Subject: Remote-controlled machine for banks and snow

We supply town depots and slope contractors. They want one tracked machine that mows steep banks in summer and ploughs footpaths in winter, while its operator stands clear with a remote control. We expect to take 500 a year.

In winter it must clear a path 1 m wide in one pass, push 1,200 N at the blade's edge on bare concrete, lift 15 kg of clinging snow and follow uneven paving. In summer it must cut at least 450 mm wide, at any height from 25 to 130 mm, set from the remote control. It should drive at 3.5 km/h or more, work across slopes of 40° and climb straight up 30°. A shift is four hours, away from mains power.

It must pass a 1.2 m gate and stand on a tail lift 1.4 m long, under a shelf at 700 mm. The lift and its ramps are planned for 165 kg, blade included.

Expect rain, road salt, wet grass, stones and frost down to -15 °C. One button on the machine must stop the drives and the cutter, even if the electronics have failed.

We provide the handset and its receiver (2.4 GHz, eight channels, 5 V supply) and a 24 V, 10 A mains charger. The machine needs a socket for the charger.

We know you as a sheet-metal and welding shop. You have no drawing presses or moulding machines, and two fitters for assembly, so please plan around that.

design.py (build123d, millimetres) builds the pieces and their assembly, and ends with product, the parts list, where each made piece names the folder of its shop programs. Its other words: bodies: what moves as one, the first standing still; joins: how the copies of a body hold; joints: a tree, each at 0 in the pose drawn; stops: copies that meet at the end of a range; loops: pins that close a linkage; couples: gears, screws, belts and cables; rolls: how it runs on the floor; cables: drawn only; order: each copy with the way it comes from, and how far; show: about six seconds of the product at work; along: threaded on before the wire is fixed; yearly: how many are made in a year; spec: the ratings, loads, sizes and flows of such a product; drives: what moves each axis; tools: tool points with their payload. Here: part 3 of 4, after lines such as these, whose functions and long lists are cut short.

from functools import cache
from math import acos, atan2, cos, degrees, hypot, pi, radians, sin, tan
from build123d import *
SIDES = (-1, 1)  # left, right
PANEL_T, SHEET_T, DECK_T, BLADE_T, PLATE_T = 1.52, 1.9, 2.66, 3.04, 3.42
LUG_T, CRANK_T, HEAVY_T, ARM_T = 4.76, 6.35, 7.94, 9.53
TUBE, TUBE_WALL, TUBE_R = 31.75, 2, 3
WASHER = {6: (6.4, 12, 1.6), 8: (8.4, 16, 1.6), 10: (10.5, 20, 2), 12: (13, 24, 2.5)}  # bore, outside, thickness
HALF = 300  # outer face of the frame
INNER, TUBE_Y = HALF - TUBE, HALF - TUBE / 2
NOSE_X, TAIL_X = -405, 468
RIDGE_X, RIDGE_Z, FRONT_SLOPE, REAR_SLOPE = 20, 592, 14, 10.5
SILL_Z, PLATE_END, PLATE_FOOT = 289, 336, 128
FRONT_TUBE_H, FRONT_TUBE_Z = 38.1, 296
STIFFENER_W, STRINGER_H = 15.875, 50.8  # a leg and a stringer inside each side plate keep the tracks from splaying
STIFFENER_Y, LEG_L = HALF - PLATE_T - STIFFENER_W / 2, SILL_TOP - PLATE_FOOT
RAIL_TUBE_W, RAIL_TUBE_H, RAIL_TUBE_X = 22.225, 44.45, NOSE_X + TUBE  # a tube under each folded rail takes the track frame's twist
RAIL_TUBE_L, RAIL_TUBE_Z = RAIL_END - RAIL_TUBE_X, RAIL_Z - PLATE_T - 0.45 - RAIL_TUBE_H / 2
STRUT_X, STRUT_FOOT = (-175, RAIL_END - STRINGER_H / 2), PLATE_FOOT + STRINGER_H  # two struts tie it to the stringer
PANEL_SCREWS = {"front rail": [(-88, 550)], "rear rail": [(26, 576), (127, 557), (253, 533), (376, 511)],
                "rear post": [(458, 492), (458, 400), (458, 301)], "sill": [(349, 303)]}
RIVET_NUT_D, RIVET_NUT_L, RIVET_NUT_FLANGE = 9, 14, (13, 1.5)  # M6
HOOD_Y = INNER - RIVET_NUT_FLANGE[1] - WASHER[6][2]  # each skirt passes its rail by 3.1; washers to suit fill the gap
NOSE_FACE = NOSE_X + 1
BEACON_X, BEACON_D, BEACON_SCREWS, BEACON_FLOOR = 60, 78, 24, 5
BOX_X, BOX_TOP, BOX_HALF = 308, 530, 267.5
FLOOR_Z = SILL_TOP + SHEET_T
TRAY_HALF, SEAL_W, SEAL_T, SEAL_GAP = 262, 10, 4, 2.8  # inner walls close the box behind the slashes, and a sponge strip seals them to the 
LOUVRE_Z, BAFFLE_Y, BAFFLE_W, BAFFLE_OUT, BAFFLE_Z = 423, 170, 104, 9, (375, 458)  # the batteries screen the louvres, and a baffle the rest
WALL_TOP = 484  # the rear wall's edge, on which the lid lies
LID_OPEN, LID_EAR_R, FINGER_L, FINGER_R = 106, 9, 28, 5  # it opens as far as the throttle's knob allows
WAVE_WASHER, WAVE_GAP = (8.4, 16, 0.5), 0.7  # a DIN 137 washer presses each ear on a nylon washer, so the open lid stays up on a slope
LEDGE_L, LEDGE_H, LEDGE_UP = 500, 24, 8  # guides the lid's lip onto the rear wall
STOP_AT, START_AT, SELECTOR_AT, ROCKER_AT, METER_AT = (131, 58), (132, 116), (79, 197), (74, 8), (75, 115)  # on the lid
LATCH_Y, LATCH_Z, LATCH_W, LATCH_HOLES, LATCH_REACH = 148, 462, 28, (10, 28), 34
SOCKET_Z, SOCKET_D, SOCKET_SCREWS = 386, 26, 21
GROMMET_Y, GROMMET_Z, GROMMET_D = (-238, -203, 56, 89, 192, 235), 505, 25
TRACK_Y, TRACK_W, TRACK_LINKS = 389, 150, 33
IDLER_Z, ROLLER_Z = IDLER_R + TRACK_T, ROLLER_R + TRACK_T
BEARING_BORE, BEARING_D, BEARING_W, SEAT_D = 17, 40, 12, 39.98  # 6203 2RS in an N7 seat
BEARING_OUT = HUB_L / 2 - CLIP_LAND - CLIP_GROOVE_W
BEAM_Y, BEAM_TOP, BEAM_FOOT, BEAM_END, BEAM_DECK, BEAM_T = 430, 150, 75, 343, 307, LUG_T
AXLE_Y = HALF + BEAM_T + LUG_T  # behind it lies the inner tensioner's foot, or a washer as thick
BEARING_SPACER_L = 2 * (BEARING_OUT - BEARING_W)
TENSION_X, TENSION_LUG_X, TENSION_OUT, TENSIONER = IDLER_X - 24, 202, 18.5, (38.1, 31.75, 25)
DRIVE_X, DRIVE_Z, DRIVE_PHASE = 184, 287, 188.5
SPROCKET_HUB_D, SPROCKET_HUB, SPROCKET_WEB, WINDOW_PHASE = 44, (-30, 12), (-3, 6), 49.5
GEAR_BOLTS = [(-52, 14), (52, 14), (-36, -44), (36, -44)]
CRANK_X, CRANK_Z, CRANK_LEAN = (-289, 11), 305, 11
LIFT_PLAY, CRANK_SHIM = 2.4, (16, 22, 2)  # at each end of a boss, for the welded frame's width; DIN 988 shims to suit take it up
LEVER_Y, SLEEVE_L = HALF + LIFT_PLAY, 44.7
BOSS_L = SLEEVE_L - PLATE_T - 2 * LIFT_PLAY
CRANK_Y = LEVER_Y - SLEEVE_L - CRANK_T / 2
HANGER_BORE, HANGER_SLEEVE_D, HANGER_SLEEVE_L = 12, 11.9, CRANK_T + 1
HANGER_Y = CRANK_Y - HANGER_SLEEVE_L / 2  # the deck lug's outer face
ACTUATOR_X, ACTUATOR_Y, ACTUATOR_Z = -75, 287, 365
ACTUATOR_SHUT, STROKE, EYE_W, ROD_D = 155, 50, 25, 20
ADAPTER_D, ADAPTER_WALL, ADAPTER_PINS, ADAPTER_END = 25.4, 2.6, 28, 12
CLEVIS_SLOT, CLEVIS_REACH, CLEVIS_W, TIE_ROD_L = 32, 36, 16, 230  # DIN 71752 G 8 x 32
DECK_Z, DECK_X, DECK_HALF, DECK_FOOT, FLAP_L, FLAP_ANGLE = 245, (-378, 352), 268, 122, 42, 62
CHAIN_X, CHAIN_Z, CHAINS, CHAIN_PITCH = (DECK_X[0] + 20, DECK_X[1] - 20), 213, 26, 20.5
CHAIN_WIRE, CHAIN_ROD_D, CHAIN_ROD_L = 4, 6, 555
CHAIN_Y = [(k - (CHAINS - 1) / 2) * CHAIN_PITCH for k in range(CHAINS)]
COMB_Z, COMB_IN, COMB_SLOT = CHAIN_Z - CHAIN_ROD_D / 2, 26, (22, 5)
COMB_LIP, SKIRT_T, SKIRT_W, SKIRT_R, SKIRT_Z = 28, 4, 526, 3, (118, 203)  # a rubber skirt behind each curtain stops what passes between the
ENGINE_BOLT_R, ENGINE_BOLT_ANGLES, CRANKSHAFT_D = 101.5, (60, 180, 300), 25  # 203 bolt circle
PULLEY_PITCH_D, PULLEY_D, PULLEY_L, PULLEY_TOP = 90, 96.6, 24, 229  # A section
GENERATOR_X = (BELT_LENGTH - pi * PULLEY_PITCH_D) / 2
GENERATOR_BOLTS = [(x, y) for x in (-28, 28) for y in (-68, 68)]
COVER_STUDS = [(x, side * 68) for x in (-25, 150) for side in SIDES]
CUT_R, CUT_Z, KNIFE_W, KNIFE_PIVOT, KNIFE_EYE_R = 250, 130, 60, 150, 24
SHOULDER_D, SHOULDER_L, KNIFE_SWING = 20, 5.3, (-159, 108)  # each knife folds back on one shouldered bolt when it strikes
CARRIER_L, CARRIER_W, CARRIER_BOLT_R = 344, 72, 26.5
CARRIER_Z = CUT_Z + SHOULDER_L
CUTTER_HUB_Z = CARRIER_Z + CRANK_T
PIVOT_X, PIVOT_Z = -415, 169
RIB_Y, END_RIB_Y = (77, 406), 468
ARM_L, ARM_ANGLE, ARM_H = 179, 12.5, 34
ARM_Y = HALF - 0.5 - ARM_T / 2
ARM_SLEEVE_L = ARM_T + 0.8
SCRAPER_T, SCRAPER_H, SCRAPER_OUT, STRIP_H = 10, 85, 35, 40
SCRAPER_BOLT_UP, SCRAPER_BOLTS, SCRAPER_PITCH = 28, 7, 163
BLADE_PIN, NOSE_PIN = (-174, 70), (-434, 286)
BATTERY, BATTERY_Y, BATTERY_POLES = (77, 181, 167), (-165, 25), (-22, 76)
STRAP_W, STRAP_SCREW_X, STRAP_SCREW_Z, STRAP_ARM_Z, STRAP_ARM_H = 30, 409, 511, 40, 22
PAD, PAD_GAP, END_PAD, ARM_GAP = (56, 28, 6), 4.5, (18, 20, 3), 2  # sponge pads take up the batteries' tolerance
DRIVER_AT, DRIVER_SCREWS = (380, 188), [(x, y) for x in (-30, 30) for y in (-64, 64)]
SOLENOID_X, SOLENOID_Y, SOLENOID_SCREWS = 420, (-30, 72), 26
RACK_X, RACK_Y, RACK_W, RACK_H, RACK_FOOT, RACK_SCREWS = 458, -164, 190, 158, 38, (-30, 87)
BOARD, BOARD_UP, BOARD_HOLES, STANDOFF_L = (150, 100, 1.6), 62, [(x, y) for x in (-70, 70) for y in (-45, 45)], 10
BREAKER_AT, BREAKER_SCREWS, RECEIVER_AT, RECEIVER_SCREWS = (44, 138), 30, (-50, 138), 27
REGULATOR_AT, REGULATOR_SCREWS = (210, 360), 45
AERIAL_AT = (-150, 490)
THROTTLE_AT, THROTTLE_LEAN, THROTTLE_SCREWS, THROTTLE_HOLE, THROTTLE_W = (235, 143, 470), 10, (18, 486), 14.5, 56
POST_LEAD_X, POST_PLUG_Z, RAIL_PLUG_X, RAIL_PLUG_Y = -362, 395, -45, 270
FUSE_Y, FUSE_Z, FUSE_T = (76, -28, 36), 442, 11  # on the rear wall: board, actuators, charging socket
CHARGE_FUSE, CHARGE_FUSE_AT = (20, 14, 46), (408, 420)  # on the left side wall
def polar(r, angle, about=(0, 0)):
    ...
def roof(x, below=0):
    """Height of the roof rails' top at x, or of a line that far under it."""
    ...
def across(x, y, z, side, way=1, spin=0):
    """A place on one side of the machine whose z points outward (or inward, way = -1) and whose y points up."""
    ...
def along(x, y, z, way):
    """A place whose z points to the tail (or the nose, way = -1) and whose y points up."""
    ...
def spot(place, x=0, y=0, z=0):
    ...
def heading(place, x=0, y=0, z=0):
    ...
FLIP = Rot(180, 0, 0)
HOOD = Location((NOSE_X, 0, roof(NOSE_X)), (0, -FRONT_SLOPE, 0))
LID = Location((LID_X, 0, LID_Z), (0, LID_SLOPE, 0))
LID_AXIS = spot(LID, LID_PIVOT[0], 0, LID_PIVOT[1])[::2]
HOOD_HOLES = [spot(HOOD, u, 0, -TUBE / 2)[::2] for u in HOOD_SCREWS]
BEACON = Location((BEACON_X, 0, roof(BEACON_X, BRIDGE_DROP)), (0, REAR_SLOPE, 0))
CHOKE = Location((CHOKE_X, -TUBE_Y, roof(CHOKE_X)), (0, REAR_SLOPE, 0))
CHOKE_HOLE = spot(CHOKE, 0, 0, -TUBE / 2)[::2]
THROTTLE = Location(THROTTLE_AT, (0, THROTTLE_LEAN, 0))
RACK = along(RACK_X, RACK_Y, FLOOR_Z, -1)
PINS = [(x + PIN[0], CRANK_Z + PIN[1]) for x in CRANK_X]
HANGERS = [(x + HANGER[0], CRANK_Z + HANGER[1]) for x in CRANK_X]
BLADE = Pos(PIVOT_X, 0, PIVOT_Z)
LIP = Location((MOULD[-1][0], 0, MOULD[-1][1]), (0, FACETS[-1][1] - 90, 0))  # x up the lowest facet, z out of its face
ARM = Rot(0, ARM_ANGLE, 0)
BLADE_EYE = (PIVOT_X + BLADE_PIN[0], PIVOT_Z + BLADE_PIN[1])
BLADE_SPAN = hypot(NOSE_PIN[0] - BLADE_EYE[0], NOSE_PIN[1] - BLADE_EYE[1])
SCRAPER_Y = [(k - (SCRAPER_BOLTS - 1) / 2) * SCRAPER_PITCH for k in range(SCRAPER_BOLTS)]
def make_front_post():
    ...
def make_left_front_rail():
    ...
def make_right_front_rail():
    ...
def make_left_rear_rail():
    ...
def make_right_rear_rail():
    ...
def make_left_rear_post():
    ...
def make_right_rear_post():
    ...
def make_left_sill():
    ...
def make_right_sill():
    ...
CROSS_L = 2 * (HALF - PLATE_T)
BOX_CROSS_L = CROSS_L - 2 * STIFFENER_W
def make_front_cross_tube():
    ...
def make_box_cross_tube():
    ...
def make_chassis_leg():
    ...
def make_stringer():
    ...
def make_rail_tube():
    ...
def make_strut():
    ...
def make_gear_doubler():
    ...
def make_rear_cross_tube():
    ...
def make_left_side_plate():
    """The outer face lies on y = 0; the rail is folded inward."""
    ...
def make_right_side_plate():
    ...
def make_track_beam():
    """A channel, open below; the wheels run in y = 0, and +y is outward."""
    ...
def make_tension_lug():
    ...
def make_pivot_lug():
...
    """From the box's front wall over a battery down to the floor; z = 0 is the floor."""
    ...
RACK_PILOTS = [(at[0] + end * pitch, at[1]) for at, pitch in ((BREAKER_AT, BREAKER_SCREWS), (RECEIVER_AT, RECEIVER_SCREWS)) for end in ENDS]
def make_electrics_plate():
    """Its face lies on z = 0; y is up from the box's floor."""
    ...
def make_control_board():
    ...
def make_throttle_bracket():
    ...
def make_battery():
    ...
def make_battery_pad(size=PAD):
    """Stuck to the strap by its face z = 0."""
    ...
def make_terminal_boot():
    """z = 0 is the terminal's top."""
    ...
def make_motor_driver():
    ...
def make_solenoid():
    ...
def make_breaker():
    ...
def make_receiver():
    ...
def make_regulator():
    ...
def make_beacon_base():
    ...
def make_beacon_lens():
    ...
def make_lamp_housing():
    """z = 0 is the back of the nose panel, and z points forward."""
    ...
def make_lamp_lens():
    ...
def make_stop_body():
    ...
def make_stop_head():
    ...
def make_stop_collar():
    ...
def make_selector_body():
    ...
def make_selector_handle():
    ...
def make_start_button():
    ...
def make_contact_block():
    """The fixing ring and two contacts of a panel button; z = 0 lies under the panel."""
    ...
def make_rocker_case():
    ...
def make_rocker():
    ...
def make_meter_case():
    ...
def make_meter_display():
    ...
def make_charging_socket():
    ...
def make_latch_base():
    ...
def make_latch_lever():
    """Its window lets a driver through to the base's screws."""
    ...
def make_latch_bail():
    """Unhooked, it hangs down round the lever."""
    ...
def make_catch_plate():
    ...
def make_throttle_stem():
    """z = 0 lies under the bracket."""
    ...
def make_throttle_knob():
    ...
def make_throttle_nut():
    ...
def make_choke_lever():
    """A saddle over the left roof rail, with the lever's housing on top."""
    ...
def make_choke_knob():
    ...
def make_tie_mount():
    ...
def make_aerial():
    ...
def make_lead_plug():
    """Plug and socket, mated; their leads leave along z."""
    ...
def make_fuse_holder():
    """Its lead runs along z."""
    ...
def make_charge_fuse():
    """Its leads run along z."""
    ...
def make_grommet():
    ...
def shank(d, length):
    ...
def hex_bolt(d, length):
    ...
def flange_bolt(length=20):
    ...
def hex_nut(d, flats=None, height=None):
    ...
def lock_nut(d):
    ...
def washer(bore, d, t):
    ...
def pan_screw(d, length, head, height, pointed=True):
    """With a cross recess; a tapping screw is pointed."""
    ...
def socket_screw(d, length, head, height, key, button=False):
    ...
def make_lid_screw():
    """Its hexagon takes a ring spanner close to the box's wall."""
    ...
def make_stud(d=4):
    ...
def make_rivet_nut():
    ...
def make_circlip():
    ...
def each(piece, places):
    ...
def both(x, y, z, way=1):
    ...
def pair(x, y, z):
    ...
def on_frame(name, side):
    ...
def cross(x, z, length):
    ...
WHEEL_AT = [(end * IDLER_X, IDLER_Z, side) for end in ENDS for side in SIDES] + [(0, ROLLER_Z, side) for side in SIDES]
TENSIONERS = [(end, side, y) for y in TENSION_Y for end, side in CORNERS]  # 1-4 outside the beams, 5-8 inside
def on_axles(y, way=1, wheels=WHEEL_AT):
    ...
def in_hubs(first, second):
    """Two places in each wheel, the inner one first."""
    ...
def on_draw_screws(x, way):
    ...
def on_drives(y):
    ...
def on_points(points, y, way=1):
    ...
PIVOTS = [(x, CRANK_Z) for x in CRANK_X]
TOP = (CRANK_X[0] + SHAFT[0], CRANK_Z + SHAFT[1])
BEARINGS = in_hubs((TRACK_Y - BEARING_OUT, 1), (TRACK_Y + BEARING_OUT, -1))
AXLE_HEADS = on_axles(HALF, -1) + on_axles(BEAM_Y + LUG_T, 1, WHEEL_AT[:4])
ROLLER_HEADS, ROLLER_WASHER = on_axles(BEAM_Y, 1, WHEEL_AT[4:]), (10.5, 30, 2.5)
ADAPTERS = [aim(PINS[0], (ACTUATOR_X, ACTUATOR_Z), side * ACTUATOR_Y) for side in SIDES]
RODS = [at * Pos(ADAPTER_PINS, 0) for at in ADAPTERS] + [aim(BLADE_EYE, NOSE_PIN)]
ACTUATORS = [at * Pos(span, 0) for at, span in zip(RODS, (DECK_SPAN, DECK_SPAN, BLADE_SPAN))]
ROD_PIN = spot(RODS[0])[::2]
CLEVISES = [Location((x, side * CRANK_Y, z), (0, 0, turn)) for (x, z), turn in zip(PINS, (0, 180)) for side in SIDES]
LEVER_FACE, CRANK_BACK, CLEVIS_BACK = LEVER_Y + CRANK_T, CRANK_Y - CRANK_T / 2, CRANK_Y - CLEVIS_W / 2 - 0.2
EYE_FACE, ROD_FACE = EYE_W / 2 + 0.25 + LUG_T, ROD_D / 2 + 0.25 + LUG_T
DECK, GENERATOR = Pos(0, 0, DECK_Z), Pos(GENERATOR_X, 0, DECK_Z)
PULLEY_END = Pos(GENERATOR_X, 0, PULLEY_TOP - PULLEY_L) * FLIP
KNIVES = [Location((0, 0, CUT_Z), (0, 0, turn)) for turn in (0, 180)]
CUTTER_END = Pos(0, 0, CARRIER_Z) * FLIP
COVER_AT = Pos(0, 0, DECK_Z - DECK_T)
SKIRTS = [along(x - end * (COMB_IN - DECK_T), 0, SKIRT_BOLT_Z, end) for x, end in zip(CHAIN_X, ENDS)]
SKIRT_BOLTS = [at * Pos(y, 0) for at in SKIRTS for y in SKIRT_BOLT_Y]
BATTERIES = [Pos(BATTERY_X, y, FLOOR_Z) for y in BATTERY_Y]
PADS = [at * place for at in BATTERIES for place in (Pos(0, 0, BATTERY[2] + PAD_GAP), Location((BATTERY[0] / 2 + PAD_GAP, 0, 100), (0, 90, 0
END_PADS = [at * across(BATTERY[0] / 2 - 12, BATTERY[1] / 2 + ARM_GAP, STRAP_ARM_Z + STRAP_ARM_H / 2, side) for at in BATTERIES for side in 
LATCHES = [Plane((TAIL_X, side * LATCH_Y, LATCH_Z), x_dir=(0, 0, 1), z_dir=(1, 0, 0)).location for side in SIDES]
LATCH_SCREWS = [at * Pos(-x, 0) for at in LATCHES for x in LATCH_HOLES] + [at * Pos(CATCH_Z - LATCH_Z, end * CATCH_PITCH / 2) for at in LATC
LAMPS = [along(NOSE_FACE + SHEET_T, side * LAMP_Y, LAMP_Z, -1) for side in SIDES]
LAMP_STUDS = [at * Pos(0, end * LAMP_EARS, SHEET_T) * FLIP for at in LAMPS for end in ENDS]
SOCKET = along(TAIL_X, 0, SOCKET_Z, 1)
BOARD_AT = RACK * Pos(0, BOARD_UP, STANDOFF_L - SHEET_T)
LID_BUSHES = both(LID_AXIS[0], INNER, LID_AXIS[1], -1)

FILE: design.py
TIE_MOUNTS = ([Location((x, side * TUBE_Y, roof(x, TUBE)), (0, 180 + slope, 0)) for x, slope in ((-272, -FRONT_SLOPE), (-168, -FRONT_SLOPE), (125, REAR_SLOPE), (225, REAR_SLOPE)) for side in SIDES]
              + [along(NOSE_X + TUBE, side * TUBE_Y, z, 1) for z in (POST_PLUG_Z - 45, POST_PLUG_Z + 45) for side in SIDES] + [along(NOSE_FACE + SHEET_T, side * 90, 500, 1) for side in SIDES]
              + [Pos(NOSE_X + TUBE / 2 + 0.5, y, FRONT_TUBE_Z + FRONT_TUBE_H / 2) for y in (-210, -110)])
LEAD_PLUGS = ([Location((RAIL_PLUG_X, side * RAIL_PLUG_Y, roof(RAIL_PLUG_X, TUBE + 12)), (0, 90 - FRONT_SLOPE, 0)) for side in SIDES]  # 1-2 deck actuators
              + pair(POST_LEAD_X, TUBE_Y, POST_PLUG_Z))  # 3 blade actuator, 4 headlamps
FUSES = [Pos(TAIL_X - SHEET_T - FUSE_T / 2, y, FUSE_Z) for y in FUSE_Y]
MAIN_FUSE = Pos(CHARGE_FUSE_AT[0], PANEL_T + CHARGE_FUSE[1] / 2 - TRAY_HALF, CHARGE_FUSE_AT[1])
CASE_SCREWS = ([Pos(x, y, FLOOR_Z + (SHEET_T if x in (STRAP_SCREW_X, RACK_X + RACK_SCREWS[0]) and y < 100 else 2)) for x, y in FLOOR_PILOTS]  # 1-2 straps, 3-6 driver, 7-10 solenoids, 11-12 plate
               + [along(BOX_X + 2 * SHEET_T, y, z, 1) for y, z in WALL_PILOTS[:2]] + [along(BOX_X - 2, y, z, -1) for y, z in WALL_PILOTS[2:4]]  # 13-14 straps, 15-16 regulator
               + [along(BOX_X - BLADE_T, y, z, -1) for y, z in WALL_PILOTS[4:]] + [RACK * Pos(x, y, 2) for x, y in RACK_PILOTS]  # 17-18 throttle, 19-22 breaker and receiver
               + [SOCKET * Pos(side * SOCKET_SCREWS, 0, 2.5) for side in SIDES])  # 23-24 socket

if __name__ == "__main__":
    assembly = Compound(children=[
        Pos(0, -HALF, 0) * make_left_side_plate(),  # Left side plate-1
        Pos(0, HALF, 0) * make_right_side_plate(),  # Right side plate-1
        *each(make_track_beam(), [Location((0, side * TRACK_Y, 0), (0, 0, 90 - 90 * side)) for side in SIDES]),  # Track beam
        cross(NOSE_X + TUBE / 2, FRONT_TUBE_Z, CROSS_L) * make_front_cross_tube(),  # Front cross tube-1
        cross(PLATE_END - TUBE / 2, SILL_Z + TUBE / 2, BOX_CROSS_L) * make_box_cross_tube(),  # Box cross tube-1
        *each(make_chassis_leg(), pair(PLATE_END - TUBE / 2, STIFFENER_Y, PLATE_FOOT)),  # Chassis leg
        *each(make_stringer(), pair(-BEAM_END, STIFFENER_Y, PLATE_FOOT + STRINGER_H / 2)),  # Stringer
        *each(make_rail_tube(), pair(RAIL_TUBE_X, HALF - PLATE_T - RAIL_TUBE_W / 2, RAIL_TUBE_Z)),  # Rail tube
        *each(make_strut(), [at * Rot(0, -90, 0) for x in STRUT_X for at in pair(x, STIFFENER_Y, STRUT_FOOT)]),  # Strut
        *each(make_gear_doubler(), pair(0, HALF - PLATE_T - LUG_T / 2, 0)),  # Gear doubler
        cross(TAIL_X - TUBE / 2, SILL_Z + TUBE / 2, 2 * INNER) * make_rear_cross_tube(),  # Rear cross tube-1
        *each(make_front_post(), [on_frame("front post", side) for side in SIDES]),  # Front post
        on_frame("front rail", -1) * make_left_front_rail(),  # Left front rail-1
        on_frame("front rail", 1) * make_right_front_rail(),  # Right front rail-1
        on_frame("rear rail", -1) * make_left_rear_rail(),  # Left rear rail-1
        on_frame("rear rail", 1) * make_right_rear_rail(),  # Right rear rail-1
        on_frame("rear post", -1) * make_left_rear_post(),  # Left rear post-1
        on_frame("rear post", 1) * make_right_rear_post(),  # Right rear post-1
        on_frame("sill", -1) * make_left_sill(),  # Left sill-1
        on_frame("sill", 1) * make_right_sill(),  # Right sill-1
        *each(make_tension_lug(), [Plane((end * TENSION_LUG_X, side * (y + TENSION_OUT), IDLER_Z), x_dir=(0, 0, 1), z_dir=(0, side, 0)).location for end, side, y in TENSIONERS]),  # Tension lug
        *each(make_pivot_lug(), pair(PIVOT_X, HALF + HEAVY_T / 2, PIVOT_Z)),  # Pivot lug
        *each(make_outer_actuator_lug(), pair(ACTUATOR_X, HALF + LUG_T / 2, ACTUATOR_Z)),  # Outer actuator lug
        *each(make_inner_actuator_lug(), pair(ACTUATOR_X, ACTUATOR_Y - EYE_FACE + LUG_T / 2, ACTUATOR_Z)),  # Inner actuator lug
        *each(make_nose_lug(), pair(NOSE_PIN[0], EYE_FACE - LUG_T / 2, NOSE_PIN[1])),  # Nose lug
        *each(make_crank_boss(), on_points(PIVOTS, HALF - PLATE_T, -1)),  # Crank boss
        Pos() * make_roof_bridge(),  # Roof bridge-1
        Pos() * make_box_tray(),  # Box tray-1
        *each(make_box_side(), pair(0, TRAY_HALF - PANEL_T / 2, 0)),  # Box side
        Pos(BOX_X + SHEET_T, BAFFLE_Y, 0) * make_louvre_baffle(),  # Louvre baffle-1
        Pos(TAIL_X, 0, 0) * make_rear_wall(),  # Rear wall-1
        along(TAIL_X - SHEET_T, 0, WALL_TOP + LEDGE_UP - LEDGE_H / 2, -1) * make_lid_ledge(),  # Lid ledge-1

        HOOD * make_hood(),  # Hood-1
        Pos(NOSE_FACE, 0, 0) * make_nose(),  # Nose-1
        *each(make_side_panel(), pair(0, HALF + PANEL_T / 2, 0)),  # Side panel
        *each(pan_screw(5.5, 13, 10.45, 4.56), on_points([at for screws in PANEL_SCREWS.values() for at in screws], HALF + PANEL_T)),  # Panel screw
        *each(make_rivet_nut(), on_points(HOOD_HOLES, INNER, -1)),  # Hood nut
        *each(washer(*WASHER[6]), on_points(HOOD_HOLES, HOOD_Y)),  # Hood washer
        *each(socket_screw(6, 16, 10.5, 3.3, 4, True), on_points(HOOD_HOLES, HOOD_Y - SHEET_T, -1)),  # Hood screw
        LID * make_lid(),  # Lid-1
        LID * make_lid_seal(),  # Lid seal-1
        *each(washer(8.2, 16, INNER - BOX_HALF), LID_BUSHES),  # Lid washer
        *each(washer(*WAVE_WASHER), [at * Pos(0, 0, LID_BUSH_L - WAVE_GAP) for at in LID_BUSHES]),  # Lid wave washer
        *each(make_lid_bush(), LID_BUSHES),  # Lid bush
        *each(make_lid_screw(), [at * Pos(0, 0, LID_BUSH_L + LID_BUSH_FLANGE[1]) for at in LID_BUSHES]),  # Lid screw
        *each(make_latch_base(), LATCHES),  # Latch base
        *each(make_latch_lever(), LATCHES),  # Latch lever
        *each(make_latch_bail(), LATCHES),  # Latch bail
        *each(make_catch_plate(), [at * Pos(LATCH_REACH, 0) for at in LATCHES]),  # Catch plate
        *each(pan_screw(3, 8, 5.6, 2.4, False), [at * Pos(0, 0, 1) for at in LATCH_SCREWS]),  # Latch screw
        *each(lock_nut(3), [at * Pos(0, 0, -SHEET_T) * FLIP for at in LATCH_SCREWS]),  # Latch nut

        *each(make_track(), pair(0, TRACK_Y, 0)),  # Track
        *each(make_idler(), on_axles(TRACK_Y, 1, WHEEL_AT[:4])),  # Idler
        *each(make_roller(), on_axles(TRACK_Y, 1, WHEEL_AT[4:])),  # Roller
        *each(washer(24.6, BEARING_D, BEARING_W), BEARINGS),  # Bearing outer ring
        *each(washer(BEARING_BORE, 24.4, BEARING_W), BEARINGS),  # Bearing inner ring
        *each(make_circlip(), in_hubs((TRACK_Y - BEARING_OUT - 0.05, -1), (TRACK_Y + BEARING_OUT + 0.05, 1))),  # Circlip
        *each(make_axle(), on_axles(AXLE_Y)),  # Axle
        *each(make_bearing_spacer(), on_axles(TRACK_Y - BEARING_SPACER_L / 2)),  # Bearing spacer
        *each(make_axle_spacer(), on_axles(TRACK_Y + BEARING_OUT)),  # Axle spacer
        *each(make_axle_shim(), on_axles(BEAM_Y - BEAM_T, -1)),  # Axle shim
        *each(washer(*WASHER[10]), AXLE_HEADS),  # Axle washer
        *each(washer(*ROLLER_WASHER), ROLLER_HEADS),  # Roller washer
        *each(hex_bolt(10, 25), [at * Pos(0, 0, WASHER[10][2]) for at in AXLE_HEADS] + [at * Pos(0, 0, ROLLER_WASHER[2]) for at in ROLLER_HEADS]),  # Axle bolt
        *each(make_tensioner(), [Plane((end * TENSION_X, side * y, IDLER_Z), x_dir=(end, 0, 0), z_dir=(0, 0, end * side)).location for end, side, y in TENSIONERS]),  # Tensioner
        *each(hex_bolt(10, 140), on_draw_screws(TENSION_X + LUG_T, 1)),  # Draw screw
        *each(hex_nut(10), on_draw_screws(TENSION_X, -1) + on_draw_screws(TENSION_LUG_X + HEAVY_T / 2, 1) + on_draw_screws(TENSION_LUG_X - HEAVY_T / 2, -1)),  # Draw nut
        *each(make_gear_case(), both(DRIVE_X, HALF, DRIVE_Z)),  # Gear case
        *each(make_drive_motor(), both(DRIVE_X, HALF, DRIVE_Z)),  # Drive motor
        *each(make_drive_shaft(), on_drives(HALF)),  # Drive shaft
        *each(make_drive_key(), on_drives(HALF + DRIVE_KEY_AT)),  # Drive key
        *each(make_sprocket(), on_drives(TRACK_Y)),  # Sprocket
        *each(make_end_washer(), on_drives(TRACK_Y + SPROCKET_HUB[1]) + [PULLEY_END, CUTTER_END] + on_axles(HALF + BEAM_T, 1, WHEEL_AT[4:])),  # End washer
        *each(socket_screw(10, 25, 16, 10, 8), on_drives(TRACK_Y + SPROCKET_HUB[1] + LUG_T)),  # Sprocket screw
        *each(flange_bolt(25), on_points([(DRIVE_X + x, DRIVE_Z + z) for x, z in GEAR_BOLTS], HALF - PLATE_T - LUG_T, -1)),  # Gear bolt

        *each(make_front_crank(), pair(CRANK_X[0], CRANK_Y, CRANK_Z)),  # Front crank

        *each(make_rear_crank(), pair(CRANK_X[1], CRANK_Y, CRANK_Z)),  # Rear crank
        across(TOP[0], 0, TOP[1], 1) * make_lift_shaft(),  # Lift shaft-1
        *each(make_lift_lever(), pair(CRANK_X[0], LEVER_Y + CRANK_T / 2, CRANK_Z)),  # Lift lever
        *each(make_lever_spacer(), on_points([TOP], LEVER_Y, -1)),  # Lever spacer
        *each(hex_bolt(10, 70), on_points([TOP], LEVER_FACE)),  # Lever bolt
        *each(make_crank_sleeve(), on_points(PIVOTS, LEVER_Y, -1)),  # Crank sleeve
        *each(washer(*CRANK_SHIM), on_points(PIVOTS, HALF) + on_points(PIVOTS[1:], HALF - PLATE_T - BOSS_L, -1)),  # Crank shim
        *each(washer(*WASHER[12]), on_points(PIVOTS[:1], LEVER_FACE)),  # Crank washer
        *each(hex_bolt(12, 80), on_points(PIVOTS[:1], LEVER_FACE + WASHER[12][2])),  # Front crank bolt
        *each(hex_bolt(12, 70), on_points(PIVOTS[1:], LEVER_Y)),  # Rear crank bolt
        *each(lock_nut(12), on_points(PIVOTS, CRANK_BACK, -1)),  # Crank nut
        *each(make_clevis(), CLEVISES),  # Clevis
        *each(shank(8, TIE_ROD_L), [along((PINS[0][0] + PINS[1][0] + TIE_ROD_L) / 2, side * CRANK_Y, PINS[1][1], 1) for side in SIDES]),  # Tie rod
        *each(hex_nut(8), [at * along(CLEVIS_REACH + 12, 0, 0, 1) for at in CLEVISES]),  # Tie nut
        *each(hex_bolt(8, 75), on_points(PINS[:1], LEVER_FACE)),  # Front crank pin
        *each(hex_bolt(8, 30), on_points(PINS[1:], CRANK_Y + CLEVIS_W / 2)),  # Rear crank pin
        *each(lock_nut(8), on_points(PINS, CLEVIS_BACK, -1)),  # Crank pin nut
        *each(make_actuator(), ACTUATORS[:2]),  # Actuator
        *each(make_actuator_rod(), RODS[:2]),  # Actuator rod
        ACTUATORS[2] * make_actuator(),  # Blade actuator-1
        RODS[2] * make_actuator_rod(),  # Blade actuator rod-1
        *each(make_rod_adapter(), ADAPTERS),  # Rod adapter
        *each(hex_bolt(8, 35), on_points([ROD_PIN], ACTUATOR_Y + ADAPTER_D / 2)),  # Adapter bolt
        *each(lock_nut(8), on_points([ROD_PIN], ACTUATOR_Y - ADAPTER_D / 2, -1)),  # Adapter nut
        *each(hex_bolt(8, 45), both(ACTUATOR_X, HALF + LUG_T, ACTUATOR_Z) + [across(NOSE_PIN[0], EYE_FACE, NOSE_PIN[1], -1)]),  # Actuator pin
        *each(lock_nut(8), both(ACTUATOR_X, ACTUATOR_Y - EYE_FACE, ACTUATOR_Z, -1) + [across(NOSE_PIN[0], EYE_FACE, NOSE_PIN[1], 1)]),  # Actuator nut

        DECK * make_deck(),  # Deck-1
        *each(make_deck_lug(), [at for x, z in HANGERS for at in pair(x, HANGER_Y - CRANK_T / 2, z)]),  # Deck lug
        *each(make_hanger_sleeve(), on_points(HANGERS, HANGER_Y)),  # Hanger sleeve
        *each(hex_bolt(8, 25), on_points(HANGERS, HANGER_Y - CRANK_T, -1)),  # Hanger bolt
        *each(washer(*WASHER[8]), on_points(HANGERS, HANGER_Y + HANGER_SLEEVE_L)),  # Hanger washer
        *each(lock_nut(8), on_points(HANGERS, HANGER_Y + HANGER_SLEEVE_L + WASHER[8][2])),  # Hanger nut
        *each(make_chain_comb(), [Location((x, 0, COMB_Z - DECK_T), (0, 0, turn)) for x, turn in zip(CHAIN_X, (180, 0))]),  # Chain comb
        *each(shank(CHAIN_ROD_D, CHAIN_ROD_L), [across(x, CHAIN_ROD_L / 2, CHAIN_Z, 1) for x in CHAIN_X]),  # Chain rod
        *each(washer(6.4, 18, 1.6), on_points([(x, CHAIN_Z) for x in CHAIN_X], DECK_HALF)),  # Chain washer
        *each(lock_nut(6), on_points([(x, CHAIN_Z) for x in CHAIN_X], DECK_HALF + 1.6)),  # Chain nut
        *each(make_chain(), [Pos(x, y, CHAIN_Z + CHAIN_ROD_D / 2) for x in CHAIN_X for y in CHAIN_Y]),  # Chain
        *each(make_skirt(), SKIRTS),  # Skirt
        *each(washer(6.4, 18, 1.6), [at * Pos(0, 0, SKIRT_T) for at in SKIRT_BOLTS]),  # Skirt washer
        *each(hex_bolt(6, 20), [at * Pos(0, 0, SKIRT_T + 1.6) for at in SKIRT_BOLTS]),  # Skirt bolt
        *each(lock_nut(6), [at * Pos(0, 0, -DECK_T) * FLIP for at in SKIRT_BOLTS]),  # Skirt nut
        DECK * make_engine_block(),  # Engine block-1
        DECK * make_engine_cowl(),  # Engine cowl-1
        DECK * make_fan_cover(),  # Fan cover-1
        DECK * make_starter_grip(),  # Starter grip-1
        DECK * make_silencer(),  # Silencer-1
        DECK * make_crankshaft(),  # Crankshaft-1
        GENERATOR * make_generator(),  # Generator-1
        GENERATOR * make_generator_shaft(),  # Generator shaft-1
        *each(flange_bolt(), [DECK * Pos(*polar(ENGINE_BOLT_R, a), -DECK_T) * FLIP for a in ENGINE_BOLT_ANGLES]),  # Engine bolt
        *each(flange_bolt(), [GENERATOR * Pos(x, y, -DECK_T) * FLIP for x, y in GENERATOR_BOLTS]),  # Generator bolt
        Pos(0, 0, CRANK_KEY_Z) * make_crank_key(),  # Cutter key-1
        Pos(GENERATOR_X, 0, GENERATOR_KEY_Z) * make_generator_key(),  # Generator key-1
        *each(make_pulley(), [Pos(x, 0, PULLEY_TOP) for x in (0, GENERATOR_X)]),  # Pulley
        Pos(0, 0, PULLEY_TOP - PULLEY_L / 2) * make_belt(),  # V-belt-1
        COVER_AT * make_belt_cover(),  # Belt cover-1
        *each(make_stud(6), [DECK * Pos(x, y) * FLIP for x, y in COVER_STUDS]),  # Cover stud
        *each(lock_nut(6), [COVER_AT * Pos(x, y, -PANEL_T) * FLIP for x, y in COVER_STUDS]),  # Cover nut
        CUTTER_END * Pos(0, 0, LUG_T) * hex_bolt(10, 30),  # Cutter bolt-1
        PULLEY_END * Pos(0, 0, LUG_T) * hex_bolt(10, 25),  # Pulley bolt-1
        Pos(0, 0, CUTTER_HUB_Z) * make_cutter_hub(),  # Cutter hub-1
        Pos(0, 0, CARRIER_Z) * make_knife_carrier(),  # Knife carrier-1
        *each(flange_bolt(), [Pos(0, side * CARRIER_BOLT_R, CARRIER_Z) * FLIP for side in SIDES]),  # Carrier bolt
        *each(make_knife(), KNIVES),  # Knife
        *each(make_knife_bolt(), [at * Pos(KNIFE_PIVOT, 0) * FLIP for at in KNIVES]),  # Knife bolt
        *each(lock_nut(12), [at * Pos(KNIFE_PIVOT, 0, SHOULDER_L + CRANK_T) for at in KNIVES]),  # Knife nut

        BLADE * make_mouldboard(),  # Mouldboard-1
        *each(make_blade_rib(), [at for y in RIB_Y for at in pair(PIVOT_X, y, PIVOT_Z)]),  # Blade rib
        *each(make_end_rib(), pair(PIVOT_X, END_RIB_Y, PIVOT_Z)),  # End rib
        BLADE * ARM * cross(-ARM_L, 0, BLADE_TUBE_L) * make_blade_tube(),  # Blade tube-1
        *each(make_push_arm(), [at * ARM for at in pair(PIVOT_X, ARM_Y, PIVOT_Z)]),  # Push arm
        *each(make_blade_lug(), [at * ARM for at in pair(BLADE_EYE[0], ROD_FACE - LUG_T / 2, BLADE_EYE[1])]),  # Blade lug
        BLADE * LIP * Pos(0, 0, BLADE_T) * make_scraper(),  # Scraper-1
        BLADE * LIP * Pos(0, 0, BLADE_T + SCRAPER_T) * make_clamp_strip(),  # Clamp strip-1
        *each(socket_screw(6, 25, 10.5, 3.3, 4, True), [BLADE * LIP * Pos(SCRAPER_BOLT_UP, y, 2 * BLADE_T + SCRAPER_T) for y in SCRAPER_Y]),  # Scraper screw
        *each(lock_nut(6), [BLADE * LIP * Pos(SCRAPER_BOLT_UP, y) * FLIP for y in SCRAPER_Y]),  # Scraper nut
        *each(make_arm_sleeve(), both(PIVOT_X, HALF, PIVOT_Z, -1)),  # Arm sleeve
        *each(washer(*WASHER[12]), both(PIVOT_X, HALF + HEAVY_T, PIVOT_Z) + both(PIVOT_X, HALF - ARM_SLEEVE_L, PIVOT_Z, -1)),  # Arm washer
        *each(hex_bolt(12, 40), both(PIVOT_X, HALF + HEAVY_T + WASHER[12][2], PIVOT_Z)),  # Arm bolt
        *each(lock_nut(12), both(PIVOT_X, HALF - ARM_SLEEVE_L - WASHER[12][2], PIVOT_Z, -1)),  # Arm nut
        across(BLADE_EYE[0], ROD_FACE, BLADE_EYE[1], -1) * hex_bolt(8, 40),  # Blade pin-1
        across(BLADE_EYE[0], ROD_FACE, BLADE_EYE[1], 1) * lock_nut(8),  # Blade pin nut-1

        *each(make_battery(), BATTERIES),  # Battery
        *each(make_terminal_boot(), [at * Pos(BATTERY_POLES[0], -BATTERY_POLES[1], BATTERY[2] - 2) for at in BATTERIES]),  # Terminal boot
        *each(make_battery_pad(), PADS),  # Battery pad
        *each(make_battery_pad(END_PAD), END_PADS),  # Battery end pad
        *each(make_battery_strap(), BATTERIES),  # Battery strap
        Pos(*DRIVER_AT, FLOOR_Z) * make_motor_driver(),  # Motor driver-1
        Pos(SOLENOID_X, SOLENOID_Y[0], FLOOR_Z) * make_solenoid(),  # Main contactor-1
        Pos(SOLENOID_X, SOLENOID_Y[1], FLOOR_Z) * make_solenoid(),  # Starter solenoid-1
        RACK * make_electrics_plate(),  # Electrics plate-1
        *each(washer(3, 4.2, STANDOFF_L), [RACK * Pos(x, BOARD_UP + y, -SHEET_T) for x, y in BOARD_HOLES]),  # Standoff
        BOARD_AT * make_control_board(),  # Control board-1
        *each(pan_screw(3, 8, 5.6, 2.4, False), [BOARD_AT * Pos(x, y, BOARD[2]) for x, y in BOARD_HOLES]),  # Board screw
        RACK * Pos(*BREAKER_AT) * make_breaker(),  # Breaker-1
        RACK * Pos(*RECEIVER_AT) * make_receiver(),  # Receiver-1
        along(BOX_X, *REGULATOR_AT, -1) * make_regulator(),  # Regulator-1
        SOCKET * make_charging_socket(),  # Charging socket-1
        *each(pan_screw(4.2, 9.5, 8, 3.49), CASE_SCREWS),  # Case screw
        *each(make_grommet(), [along(BOX_X, y, GROMMET_Z, -1) for y in GROMMET_Y]),  # Grommet
        *each(make_tie_mount(), TIE_MOUNTS),  # Tie mount
        along(BOX_X, *AERIAL_AT, -1) * make_aerial(),  # Aerial-1
        *each(make_lead_plug(), LEAD_PLUGS),  # Lead plug
        *each(make_fuse_holder(), FUSES),  # Fuse holder
        MAIN_FUSE * make_charge_fuse(),  # Charge fuse-1
        BEACON * make_beacon_base(),  # Beacon base-1
        BEACON * make_beacon_lens(),  # Beacon lens-1
        *each(hex_bolt(4, 16), [BEACON * Pos(0, side * BEACON_SCREWS, BEACON_FLOOR) for side in SIDES]),  # Beacon screw
        *each(lock_nut(4), [BEACON * Pos(0, side * BEACON_SCREWS, -SHEET_T) * FLIP for side in SIDES]),  # Beacon nut
        *each(make_lamp_housing(), LAMPS),  # Headlamp
        *each(make_lamp_lens(), LAMPS),  # Headlamp lens
        *each(make_stud(), LAMP_STUDS),  # Lamp stud
        *each(lock_nut(4), [at * Pos(0, 0, SHEET_T + 3) for at in LAMP_STUDS]),  # Lamp nut
        LID * Pos(*STOP_AT) * make_stop_collar(),  # Stop collar-1
        LID * Pos(*STOP_AT) * make_stop_body(),  # Stop button-1
        LID * Pos(*STOP_AT) * make_stop_head(),  # Stop button head-1
        LID * Pos(*SELECTOR_AT) * make_selector_body(),  # Selector switch-1
        LID * Pos(*SELECTOR_AT) * Rot(0, 0, 45) * make_selector_handle(),  # Selector handle-1
        LID * Pos(*START_AT) * make_start_button(),  # Start button-1
        LID * Pos(*STOP_AT, -SHEET_T) * make_contact_block(),  # Stop contacts-1
        LID * Pos(*SELECTOR_AT, -SHEET_T) * make_contact_block(),  # Selector contacts-1
        LID * Pos(*START_AT, -SHEET_T) * make_contact_block(),  # Start contacts-1
        LID * Pos(*ROCKER_AT) * make_rocker_case(),  # Rocker switch-1
        LID * Pos(*ROCKER_AT) * Rot(0, 0, 180) * make_rocker(),  # Rocker-1
        LID * Pos(*METER_AT) * make_meter_case(),  # Battery meter-1
        LID * Pos(*METER_AT) * make_meter_display(),  # Meter display-1
        Pos(*THROTTLE_AT) * make_throttle_bracket(),  # Throttle bracket-1
        THROTTLE * make_throttle_stem(),  # Hand throttle-1
        THROTTLE * make_throttle_knob(),  # Throttle knob-1
        THROTTLE * FLIP * make_throttle_nut(),  # Throttle nut-1
        CHOKE * make_choke_lever(),  # Choke lever-1
        CHOKE * make_choke_knob(),  # Choke knob-1
        across(CHOKE_HOLE[0], INNER - 2, CHOKE_HOLE[1], -1, -1) * pan_screw(5.5, 13, 10.45, 4.56),  # Choke screw-1
    ])


# ---------------------------------------------------------------- the product

GREY, BLACK, YELLOW, ZINC = "#474b57 paint", "#16171a paint", "#f0b012 paint", "zinc steel"
STEEL, SHEET, BRONZE, STAINLESS = "mild steel S235", "steel DC01", "phosphor bronze", "stainless steel 304"


def n(name, *numbers):
    return [f"{name}-{k}" for k in numbers or (1,)]


def upto(name, count, first=1):
    return n(name, *range(first, count + 1))


def made(material, finish, *names):
    return {name: {"folder": name.lower().replace(" ", "_"), "material": material, "finish": finish} for name in names}


def standard(size, *names, finish=ZINC):
    return {name: {"bought": size, "finish": finish} for name in names}


def bought(what, material, finish, grams, *threads, **more):
    return {"bought": what, "material": material, "finish": finish, "grams": grams, **({"threads": list(threads)} if threads else {}), **more}


def thread(d, pitch, start, end, male=False):
    return {"male": male, "d": d, "pitch": pitch, "from": list(start), "to": list(end)}


GEARMOTOR = "brushless gear motor 24 V 800 W, spur gearbox 30:1, 100 rpm, with Hall sensors and spring brake"
ACTUATOR = "electric linear actuator 24 V, 1500 N, 6 mm/s, stroke 50, self-locking, with end switches"
BLADE_ACTUATOR = "electric linear actuator 24 V, 3000 N, 4 mm/s, stroke 50, self-locking, with end switches"  # the same housing, geared lower
ENGINE = "vertical-shaft four-stroke petrol motor 224 cc, 4.4 kW, shaft 25 mm, with 24 V electric starter, fuel cut-off valve, tank and silencer"
DYNAMO = "permanent-magnet generator 28 V 1500 W"
LATCH = "stainless toggle latch 55 x 28 with a wire loop, 500 N"
STOP = "latching mushroom emergency stop switch, 22 mm barrel, 2 NC 10 A"
START = "push button 22 mm, momentary, 1 NO"
SELECTOR, BEACON_LAMP, HEADLAMP = "selector switch 22 mm, 2 positions, 2 NO 10 A", "LED beacon 24 V 3 W, amber", "LED headlamp 24 V 9 W, 78 mm"
ROCKER, METER = "rocker switch 30 x 14, 24 V 10 A, red", "battery meter 24 V with LCD"
HAND_THROTTLE, CHOKE_CONTROL = "vernier hand throttle with Bowden cable", "choke control lever with Bowden cable"
FLANGE_BOLT = bought("hex flange bolt M8 x 20, class 8.8, zinc plated, DIN 6921, serrated", "steel, class 8.8", ZINC, 17.1, thread(8, 1.25, (0, 0, -2.5), (0, 0, -20), True))
BARREL = thread(22, 1.5, (0, 0, 0), (0, 0, -12), True)
DARK = "blackened steel"

PIECES = {
    **made(STEEL, GREY, "Left side plate", "Right side plate", "Track beam", "Front cross tube", "Box cross tube", "Rear cross tube", "Front post", "Left front rail", "Right front rail",
           "Left rear rail", "Right rear rail", "Left rear post", "Right rear post", "Left sill", "Right sill", "Tension lug", "Pivot lug", "Outer actuator lug", "Inner actuator lug", "Nose lug", "Crank boss",
           "Chassis leg", "Stringer", "Rail tube", "Strut", "Gear doubler"),
    **made(SHEET, GREY, "Roof bridge", "Box tray", "Box side", "Louvre baffle", "Rear wall", "Lid ledge", "Hood", "Nose", "Side panel", "Lid"),
    **made(STEEL, BLACK, "Tensioner", "Front crank", "Rear crank", "Lift shaft", "Lift lever", "Lever spacer", "Rod adapter", "Deck", "Deck lug", "Chain comb", "Knife carrier", "Throttle bracket"),
    **made(STEEL, DARK, "End washer"),
    **made(STEEL, YELLOW, "Mouldboard", "Blade rib", "End rib", "Blade tube", "Push arm", "Blade lug", "Clamp strip"),
    **made(SHEET, ZINC, "Battery strap", "Electrics plate", "Axle shim"), **made(SHEET, BLACK, "Belt cover"),
    **made("steel C45", ZINC, "Axle", "Pulley", "Cutter hub"),
    **made(STEEL, ZINC, "Axle spacer", "Bearing spacer"),
    **made(BRONZE, "bronze", "Crank sleeve", "Hanger sleeve", "Arm sleeve", "Lid bush"),
    **made("cast aluminium AlSi7Mg", BLACK, "Idler", "Roller"),
    **made("ductile iron", BLACK, "Sprocket"),
    **made("alloy steel 42CrMo4", BLACK, "Knife"),
    **made("rubber NR", "black rubber", "Scraper", "Skirt"),
    **made("FR4", "green", "Control board"),
    "Track": bought("rubber track 150 x 60 x 33 with steel cores and cords", "rubber", "#34373e rubber", 9000),
    "Gear case": bought(GEARMOTOR, "aluminium", "aluminium", 2340, *[thread(8, 1.25, (x, y, 0), (x, y, 22)) for x, y in GEAR_BOLTS]),
    "Drive motor": bought(GEARMOTOR, "steel", BLACK, 4400),
    "Drive shaft": bought(GEARMOTOR, "steel", "steel", 260, thread(10, 1.5, (0, 0, DRIVE_TIP), (0, 0, DRIVE_TIP - 24))),
    "Actuator": bought(ACTUATOR, "aluminium", "aluminium", 720),
    "Actuator rod": bought(ACTUATOR, "stainless steel", "chrome", 180),
    "Blade actuator": bought(BLADE_ACTUATOR, "aluminium", "aluminium", 760), "Blade actuator rod": bought(BLADE_ACTUATOR, "stainless steel", "chrome", 180),
    "Engine block": bought(ENGINE, "aluminium", "#8d9094 paint", 11450, *[thread(8, 1.25, (*polar(ENGINE_BOLT_R, a), 0), (*polar(ENGINE_BOLT_R, a), 22)) for a in ENGINE_BOLT_ANGLES]),
    "Engine cowl": bought(ENGINE, "HDPE", "#1d1e21 plastic", 1500),
    "Fan cover": bought(ENGINE, "PP", "#d8262c plastic", 500),
    "Starter grip": bought(ENGINE, "PP", "black plastic", 40),
    "Silencer": bought(ENGINE, "steel", BLACK, 900),
    "Crankshaft": bought(ENGINE, "steel", "steel", 950, thread(10, 1.5, (0, 0, CRANK_TIP - DECK_Z), (0, 0, CRANK_TIP - DECK_Z + 26))),
    "Generator": bought(DYNAMO, "aluminium", BLACK, 3400, *[thread(8, 1.25, (x, y, 0), (x, y, 20)) for x, y in GENERATOR_BOLTS]),
    "Generator shaft": bought(DYNAMO, "steel", "steel", 1600, thread(10, 1.5, (0, 0, GENERATOR_TIP - DECK_Z), (0, 0, GENERATOR_TIP - DECK_Z + 26))),
    "V-belt": bought("cogged V-belt AX, 13 x 8, inside length 710", "rubber", "black rubber", 78),
    "Drive key": bought("parallel key DIN 6885 A 6 x 6 x 36", "steel", "steel", 9.8),
    "Cutter key": bought("parallel key DIN 6885 A 8 x 7 x 50", "steel", "steel", 21),
    "Generator key": bought("parallel key DIN 6885 A 8 x 7 x 20", "steel", "steel", 8),
    "Clevis": bought("clevis fork DIN 71752 G 8 x 32, M8, yellow zinc", "steel", "brass", 52, thread(8, 1.25, (CLEVIS_REACH + 12, 0, 0), (CLEVIS_SLOT, 0, 0))),
    "Chain": bought("link chain DIN5685-C 4 x 32, 3 links, zinc-plated", "mild steel", ZINC, 25),
    "Circlip": bought("bore circlip DIN 472 40 x 1.75, groove 42.5 x 1.85", "spring steel", "blackened spring steel", 5, flexible=True),
    "Front crank pin": bought("hex bolt DIN 931 M8 x 75, class 10.9, plain shank 53", "steel, class 10.9", DARK, 34, thread(8, 1.25, (0, 0, -53), (0, 0, -75), True)),
    "Lid screw": bought("hexagon head tapping screw ISO 1479 ST5.5 x 16, zinc plated", "steel", ZINC, 3.8, thread(5.5, -1.8, (0, 0, 0), (0, 0, -16), True)),
    **{name: bought("large washer ISO 7093 M6 x 18", "steel", ZINC, 2.8) for name in ("Chain washer", "Skirt washer")},
    "Roller washer": bought("large washer ISO 7093 M10 x 30", "steel", ZINC, 12.2),
    "Crank shim": bought("shim ring DIN 988 16 x 22 x 2", "steel", "steel", 2.8),
    "Lid washer": bought("nylon shim washer 8.2 x 16 x 0.75", "PA6", "black plastic", 0.1),
    "Hood nut": bought("blind rivet nut M6, flat head, knurled, hole 9", "steel", ZINC, 4.5, thread(6, 1, (0, 0, RIVET_NUT_FLANGE[1]), (0, 0, -RIVET_NUT_L))),
    "Knife bolt": bought("shouldered mower blade bolt M12 x 24, shoulder 20 x 5.3, class 10.9", "steel, class 10.9", DARK, 66, thread(12, 1.75, (0, 0, -SHOULDER_L), (0, 0, -SHOULDER_L - KNIFE_THREAD_L), True)),
    "Gear bolt": bought("hex flange bolt M8 x 25, class 8.8, zinc plated, DIN 6921, serrated", "steel, class 8.8", ZINC, 18.7, thread(8, 1.25, (0, 0, -2.5), (0, 0, -25), True)),
    **{name: FLANGE_BOLT for name in ("Engine bolt", "Generator bolt", "Carrier bolt")},
    "Latch base": bought(LATCH, STAINLESS, "chrome", 7.5), "Latch lever": bought(LATCH, STAINLESS, "chrome", 9), "Latch bail": bought(LATCH, STAINLESS, "chrome", 4.3),
    "Catch plate": bought("stainless strike hook for the toggle latch, 20 wide", STAINLESS, "chrome", 3.2),
    "Battery": bought("sealed lead-acid battery 12 V 20 Ah, 181 x 77 x 167", "ABS", "black plastic", 6000),
    "Terminal boot": bought("push-on battery terminal boot, red", "rubber", "red rubber", 3),
    "Battery pad": bought("self-adhesive EPDM sponge pad 56 x 28 x 6", "foam", "black foam", 1.5),
    "Battery end pad": bought("self-adhesive EPDM sponge pad 18 x 20 x 3", "foam", "black foam", 0.2),
    "Lid seal": bought("self-adhesive EPDM sponge strip 10 x 4", "foam", "black foam", 5),
    "Motor driver": bought("dual brushless motor driver 24 V 2 x 60 A with adjustable ramps, brake outputs and fan", "aluminium", BLACK, 750),
    "Main contactor": bought("DC contactor 150 A, coil 24 V 8 W", "steel", "brass", 320),
    "Starter solenoid": bought("starter solenoid 150 A, coil 24 V", "steel", "brass", 320),
    "Breaker": bought("DC circuit breaker 100 A 48 V, manual reset", "bakelite", "black plastic", 110),
    "Receiver": bought("2.4 GHz radio receiver, 8 channels, 5 V, with failsafe", "ABS", "black plastic", 18),
    "Regulator": bought("MOSFET rectifier-regulator 27.4 V 55 A", "aluminium", "aluminium", 480),
    "Charging socket": bought("charging socket 24 V 10 A with flap and fuse", "PA6", "black plastic", 30),
    "Grommet": bought("push-in rubber grommet, hole 25, bore 19, panel 2", "rubber", "black rubber", 3),
    "Tie mount": bought("self-adhesive cable tie mount 25 x 25", "PA6", "white plastic", 1.5),
    "Beacon base": bought(BEACON_LAMP, "ABS", "black plastic", 60),
    "Beacon lens": bought(BEACON_LAMP, "PC", "#ff8a0a plastic", 40),
    "Headlamp": bought(HEADLAMP, "aluminium", BLACK, 150), "Headlamp lens": bought(HEADLAMP, "PC", "clear", 20),
    "Stop collar": bought("emergency stop legend disc 60 mm", "PC", "#f5e018 plastic", 3),
    "Stop button": bought(STOP, "PA6", "#f5e018 plastic", 14, BARREL), "Stop button head": bought(STOP, "PA6", "#e0262a plastic", 14),
    "Selector switch": bought(SELECTOR, "zinc", "chrome", 25, BARREL), "Selector handle": bought(SELECTOR, "PA6", "black plastic", 6),
    "Start button": bought(START, "stainless steel", "chrome", 20, BARREL),
    **{name: bought(unit, "PA6", "grey plastic", 32, thread(22, 1.5, (0, 0, 0), (0, 0, -12))) for name, unit in (("Stop contacts", STOP), ("Selector contacts", SELECTOR), ("Start contacts", START))},
    "Aerial": bought("self-adhesive 2.4 GHz aerial for metal walls, with coaxial lead", "ABS", "black plastic", 10),
    "Lead plug": bought("sealed in-line plug and socket, 2 poles, keyed, 10 A, IP68", "PA6", "black plastic", 22),
    "Fuse holder": bought("self-adhesive in-line holder with a 20 A mini blade fuse", "PA6", "black plastic", 12),
    "Charge fuse": bought("self-adhesive in-line holder with a 70 A MIDI fuse", "PA6", "black plastic", 25),
    "Rocker switch": bought(ROCKER, "PA6", "black plastic", 8), "Rocker": bought(ROCKER, "PC", "#e8321e plastic", 2),
    "Battery meter": bought(METER, "ABS", "#4d5966 plastic", 28), "Meter display": bought(METER, "glass", "#9aa89c plastic", 2),
    "Hand throttle": bought(HAND_THROTTLE, "steel", "chrome", 140, thread(14, 1.5, (0, 0, 2), (0, 0, -14), True)), "Throttle knob": bought(HAND_THROTTLE, "PA6", "black plastic", 35),
    "Throttle nut": bought("panel nut M14 x 1.5", "steel", ZINC, 8, thread(14, 1.5, (0, 0, 0), (0, 0, 6))),
    "Choke lever": bought(CHOKE_CONTROL, "steel", "chrome", 90), "Choke knob": bought(CHOKE_CONTROL, "PP", "black plastic", 6),
    **standard("BEARING 6203 2RS", "Bearing outer ring", "Bearing inner ring", finish="steel"),
    **standard("TAPPING 5.5x13", "Panel screw", "Choke screw"), **standard("ISO7380 M6x16", "Hood screw", finish=DARK), **standard("TAPPING 4.2x9.5", "Case screw"),
    **standard("STANDOFF M3x10", "Standoff"), **standard("STUD M4x12", "Lamp stud"), **standard("STUD M6x12", "Cover stud"), **standard("ISO4017 M6x20", "Skirt bolt"), **standard("DIN137 M8", "Lid wave washer"),
    **standard("ISO7045 M3x8", "Board screw", "Latch screw"), **standard("ISO4017 M4x16", "Beacon screw"), **standard("ISO7380 M6x25", "Scraper screw"),
    **standard("ISO4762 M10x25", "Sprocket screw", finish=DARK), **standard(f"ROD M8x{TIE_ROD_L}", "Tie rod"), **standard(f"ROD M6x{CHAIN_ROD_L}", "Chain rod"),
    **standard("ISO4017 M8x25", "Hanger bolt"), **standard("ISO4017 M8x30", "Rear crank pin"), **standard("ISO4017 M8x35", "Adapter bolt", finish=DARK),
    **standard("ISO4017 M8x40", "Blade pin", finish=DARK), **standard("ISO4017 M8x45", "Actuator pin", finish=DARK),
    **standard("ISO4017 M10x25", "Axle bolt", "Pulley bolt", finish=DARK), **standard("ISO4017 M10x30", "Cutter bolt"),
    **standard("ISO4017 M10x70", "Lever bolt", finish=DARK), **standard("ISO4017 M10x140", "Draw screw", finish=DARK),
    **standard("ISO4017 M12x40", "Arm bolt"), **standard("ISO4017 M12x70", "Rear crank bolt"), **standard("ISO4017 M12x80", "Front crank bolt"),
    **standard("ISO4032 M8", "Tie nut"), **standard("ISO4032 M10", "Draw nut"), **standard("ISO10511 M3", "Latch nut"), **standard("ISO10511 M4", "Lamp nut", "Beacon nut"), **standard("ISO7040 M6", "Chain nut", "Scraper nut", "Skirt nut", "Cover nut"),
    **standard("ISO7040 M8", "Crank pin nut", "Adapter nut", "Actuator nut", "Hanger nut", "Blade pin nut"), **standard("ISO7040 M12", "Crank nut", "Arm nut", "Knife nut"),
    **standard("ISO7089 M8", "Hanger washer"), **standard("ISO7089 M6", "Hood washer"), **standard("ISO7089 M10", "Axle washer"), **standard("ISO7089 M12", "Crank washer", "Arm washer"),
}

HAND = {1: "Left", 2: "Right"}  # odd copies are on the left, even ones on the right
WHEELS = {f"{HAND[k].lower()} {where}": (f"{piece}-{first + k}", at + k) for where, piece, first, at in (("front idler", "Idler", 0, 0), ("rear idler", "Idler", 2, 2), ("roller", "Roller", 0, 4)) for k in HAND}
CUTTER = n("Cutter hub") + n("Knife carrier") + upto("Carrier bolt", 2) + upto("Knife bolt", 2) + upto("Knife nut", 2)
SKIRT_COUNT = len(SKIRT_BOLTS)
ENGINE_PARTS = n("Engine block") + n("Engine cowl") + n("Fan cover") + n("Starter grip") + n("Silencer")
CONTACTS = n("Stop contacts") + n("Selector contacts") + n("Start contacts")
LID_PARTS = (n("Lid") + n("Lid seal") + upto("Catch plate", 2) + upto("Latch screw", 8, 5) + upto("Latch nut", 8, 5) + CONTACTS + [f"{name}-1" for name in (
    "Stop collar", "Stop button", "Stop button head", "Selector switch", "Selector handle", "Start button", "Rocker switch", "Rocker", "Battery meter", "Meter display")])

BODIES = {
    "chassis": n("Left side plate"),
    **{name: [copy] + n("Bearing outer ring", 2 * k - 1, 2 * k) + n("Circlip", 2 * k - 1, 2 * k) for name, (copy, k) in WHEELS.items()},
    "front crank": (upto("Front crank", 2) + n("Lift shaft") + upto("Lift lever", 2) + upto("Lever spacer", 2) + upto("Lever bolt", 2) + upto("Crank sleeve", 2) + upto("Crank washer", 2)
                    + upto("Front crank bolt", 2) + upto("Crank nut", 2) + upto("Front crank pin", 2) + upto("Crank pin nut", 2)),
    "deck": (n("Deck") + upto("Deck lug", 4) + upto("Hanger sleeve", 4) + upto("Hanger bolt", 4) + upto("Hanger washer", 4) + upto("Hanger nut", 4) + upto("Chain rod", 2) + upto("Chain washer", 4)
             + upto("Chain nut", 4) + upto("Chain comb", 2) + upto("Chain", 2 * CHAINS) + ENGINE_PARTS + n("Generator") + upto("Engine bolt", 3) + upto("Generator bolt", 4) + n("V-belt")
             + n("Belt cover") + upto("Cover stud", 4) + upto("Cover nut", 4) + upto("Skirt", 2) + upto("Skirt washer", SKIRT_COUNT) + upto("Skirt bolt", SKIRT_COUNT) + upto("Skirt nut", SKIRT_COUNT)),
    "rear knife": n("Knife", 1), "front knife": n("Knife", 2),
    "cutter": n("Crankshaft") + n("Cutter key") + n("Pulley") + n("End washer", 4) + n("Cutter bolt") + CUTTER,
    "generator rotor": n("Generator shaft") + n("Generator key") + n("Pulley", 2) + n("End washer", 3) + n("Pulley bolt"),
    "snow blade": (n("Mouldboard") + upto("Blade rib", 4) + upto("End rib", 2) + n("Blade tube") + upto("Push arm", 2) + upto("Blade lug", 2) + n("Scraper") + n("Clamp strip")
                   + upto("Scraper screw", SCRAPER_BOLTS) + upto("Scraper nut", SCRAPER_BOLTS) + n("Blade pin") + n("Blade pin nut")),
    "blade actuator": n("Blade actuator"), "blade rod": n("Blade actuator rod"), "lid": LID_PARTS,
}
Y, CLOCKWISE, KNIFE_NAMES = [0, 1, 0], [0, 0, -1], ("rear knife", "front knife")


def hinge(name, on, moves, x, y, z, axis=Y, **more):
    return {"name": name, "type": "hinge", "on": on, "moves": moves, "at": [x, y, z], "axis": axis, **more}


def stroke(name, on, moves, k, span):
    return {"name": name, "type": "slide", "on": on, "moves": moves, "at": spot(ACTUATORS[k], -139), "axis": heading(ACTUATORS[k], -1),
            "range": [round(ACTUATOR_SHUT - span, 1), round(ACTUATOR_SHUT + STROKE - span, 1)]}


def loop(first, second, x, y, z):
    return {"between": [first, second], "at": [x, y, z], "axis": Y}

JOINTS = [
    *[hinge(name, "chassis", name, WHEEL_AT[k - 1][0], WHEEL_AT[k - 1][2] * TRACK_Y, WHEEL_AT[k - 1][1]) for name, (_, k) in WHEELS.items()],
    hinge("front crank", "chassis", "front crank", CRANK_X[0], 0, CRANK_Z),
    hinge("deck", "front crank", "deck", HANGERS[0][0], 0, HANGERS[0][1]),
    hinge("cutter", "deck", "cutter", 0, 0, DECK_Z, CLOCKWISE),
    *[hinge(name, "cutter", name, *spot(at, KNIFE_PIVOT), [0, 0, 1], range=list(KNIFE_SWING), holds_by="load") for name, at in zip(KNIFE_NAMES, KNIVES)],  # the spin holds them out
    hinge("generator", "deck", "generator rotor", GENERATOR_X, 0, DECK_Z, CLOCKWISE),
    hinge("snow blade", "chassis", "snow blade", PIVOT_X, 0, PIVOT_Z),
    hinge("blade actuator", "chassis", "blade actuator", NOSE_PIN[0], 0, NOSE_PIN[1]),
    stroke("blade lift", "blade actuator", "blade rod", 2, BLADE_SPAN),
    hinge("lid", "chassis", "lid", LID_AXIS[0], 0, LID_AXIS[1], [0, -1, 0], range=[0, LID_OPEN], holds_by=["Lid wave washer-1", "Lid-1"]),
]
LOOPS = [loop("blade rod", "snow blade", BLADE_EYE[0], 0, BLADE_EYE[1])]
COUPLES = [{"follows": "generator", "drive": "cutter", "between": ["Pulley-2", "Pulley-1"], "belt": "V-belt-1"}]
# The actuators' brake is their self-locking lead screw
DRIVES = [{"joint": "cutter", "by": ["Engine block-1", "Crankshaft-1"], "rated": 13, "peak": 14, "speed": 16800},
          {"joint": "blade lift", "by": ["Blade actuator-1", "Blade actuator rod-1"], "rated": 3000, "peak": 3000, "speed": 4, "brake": True}]
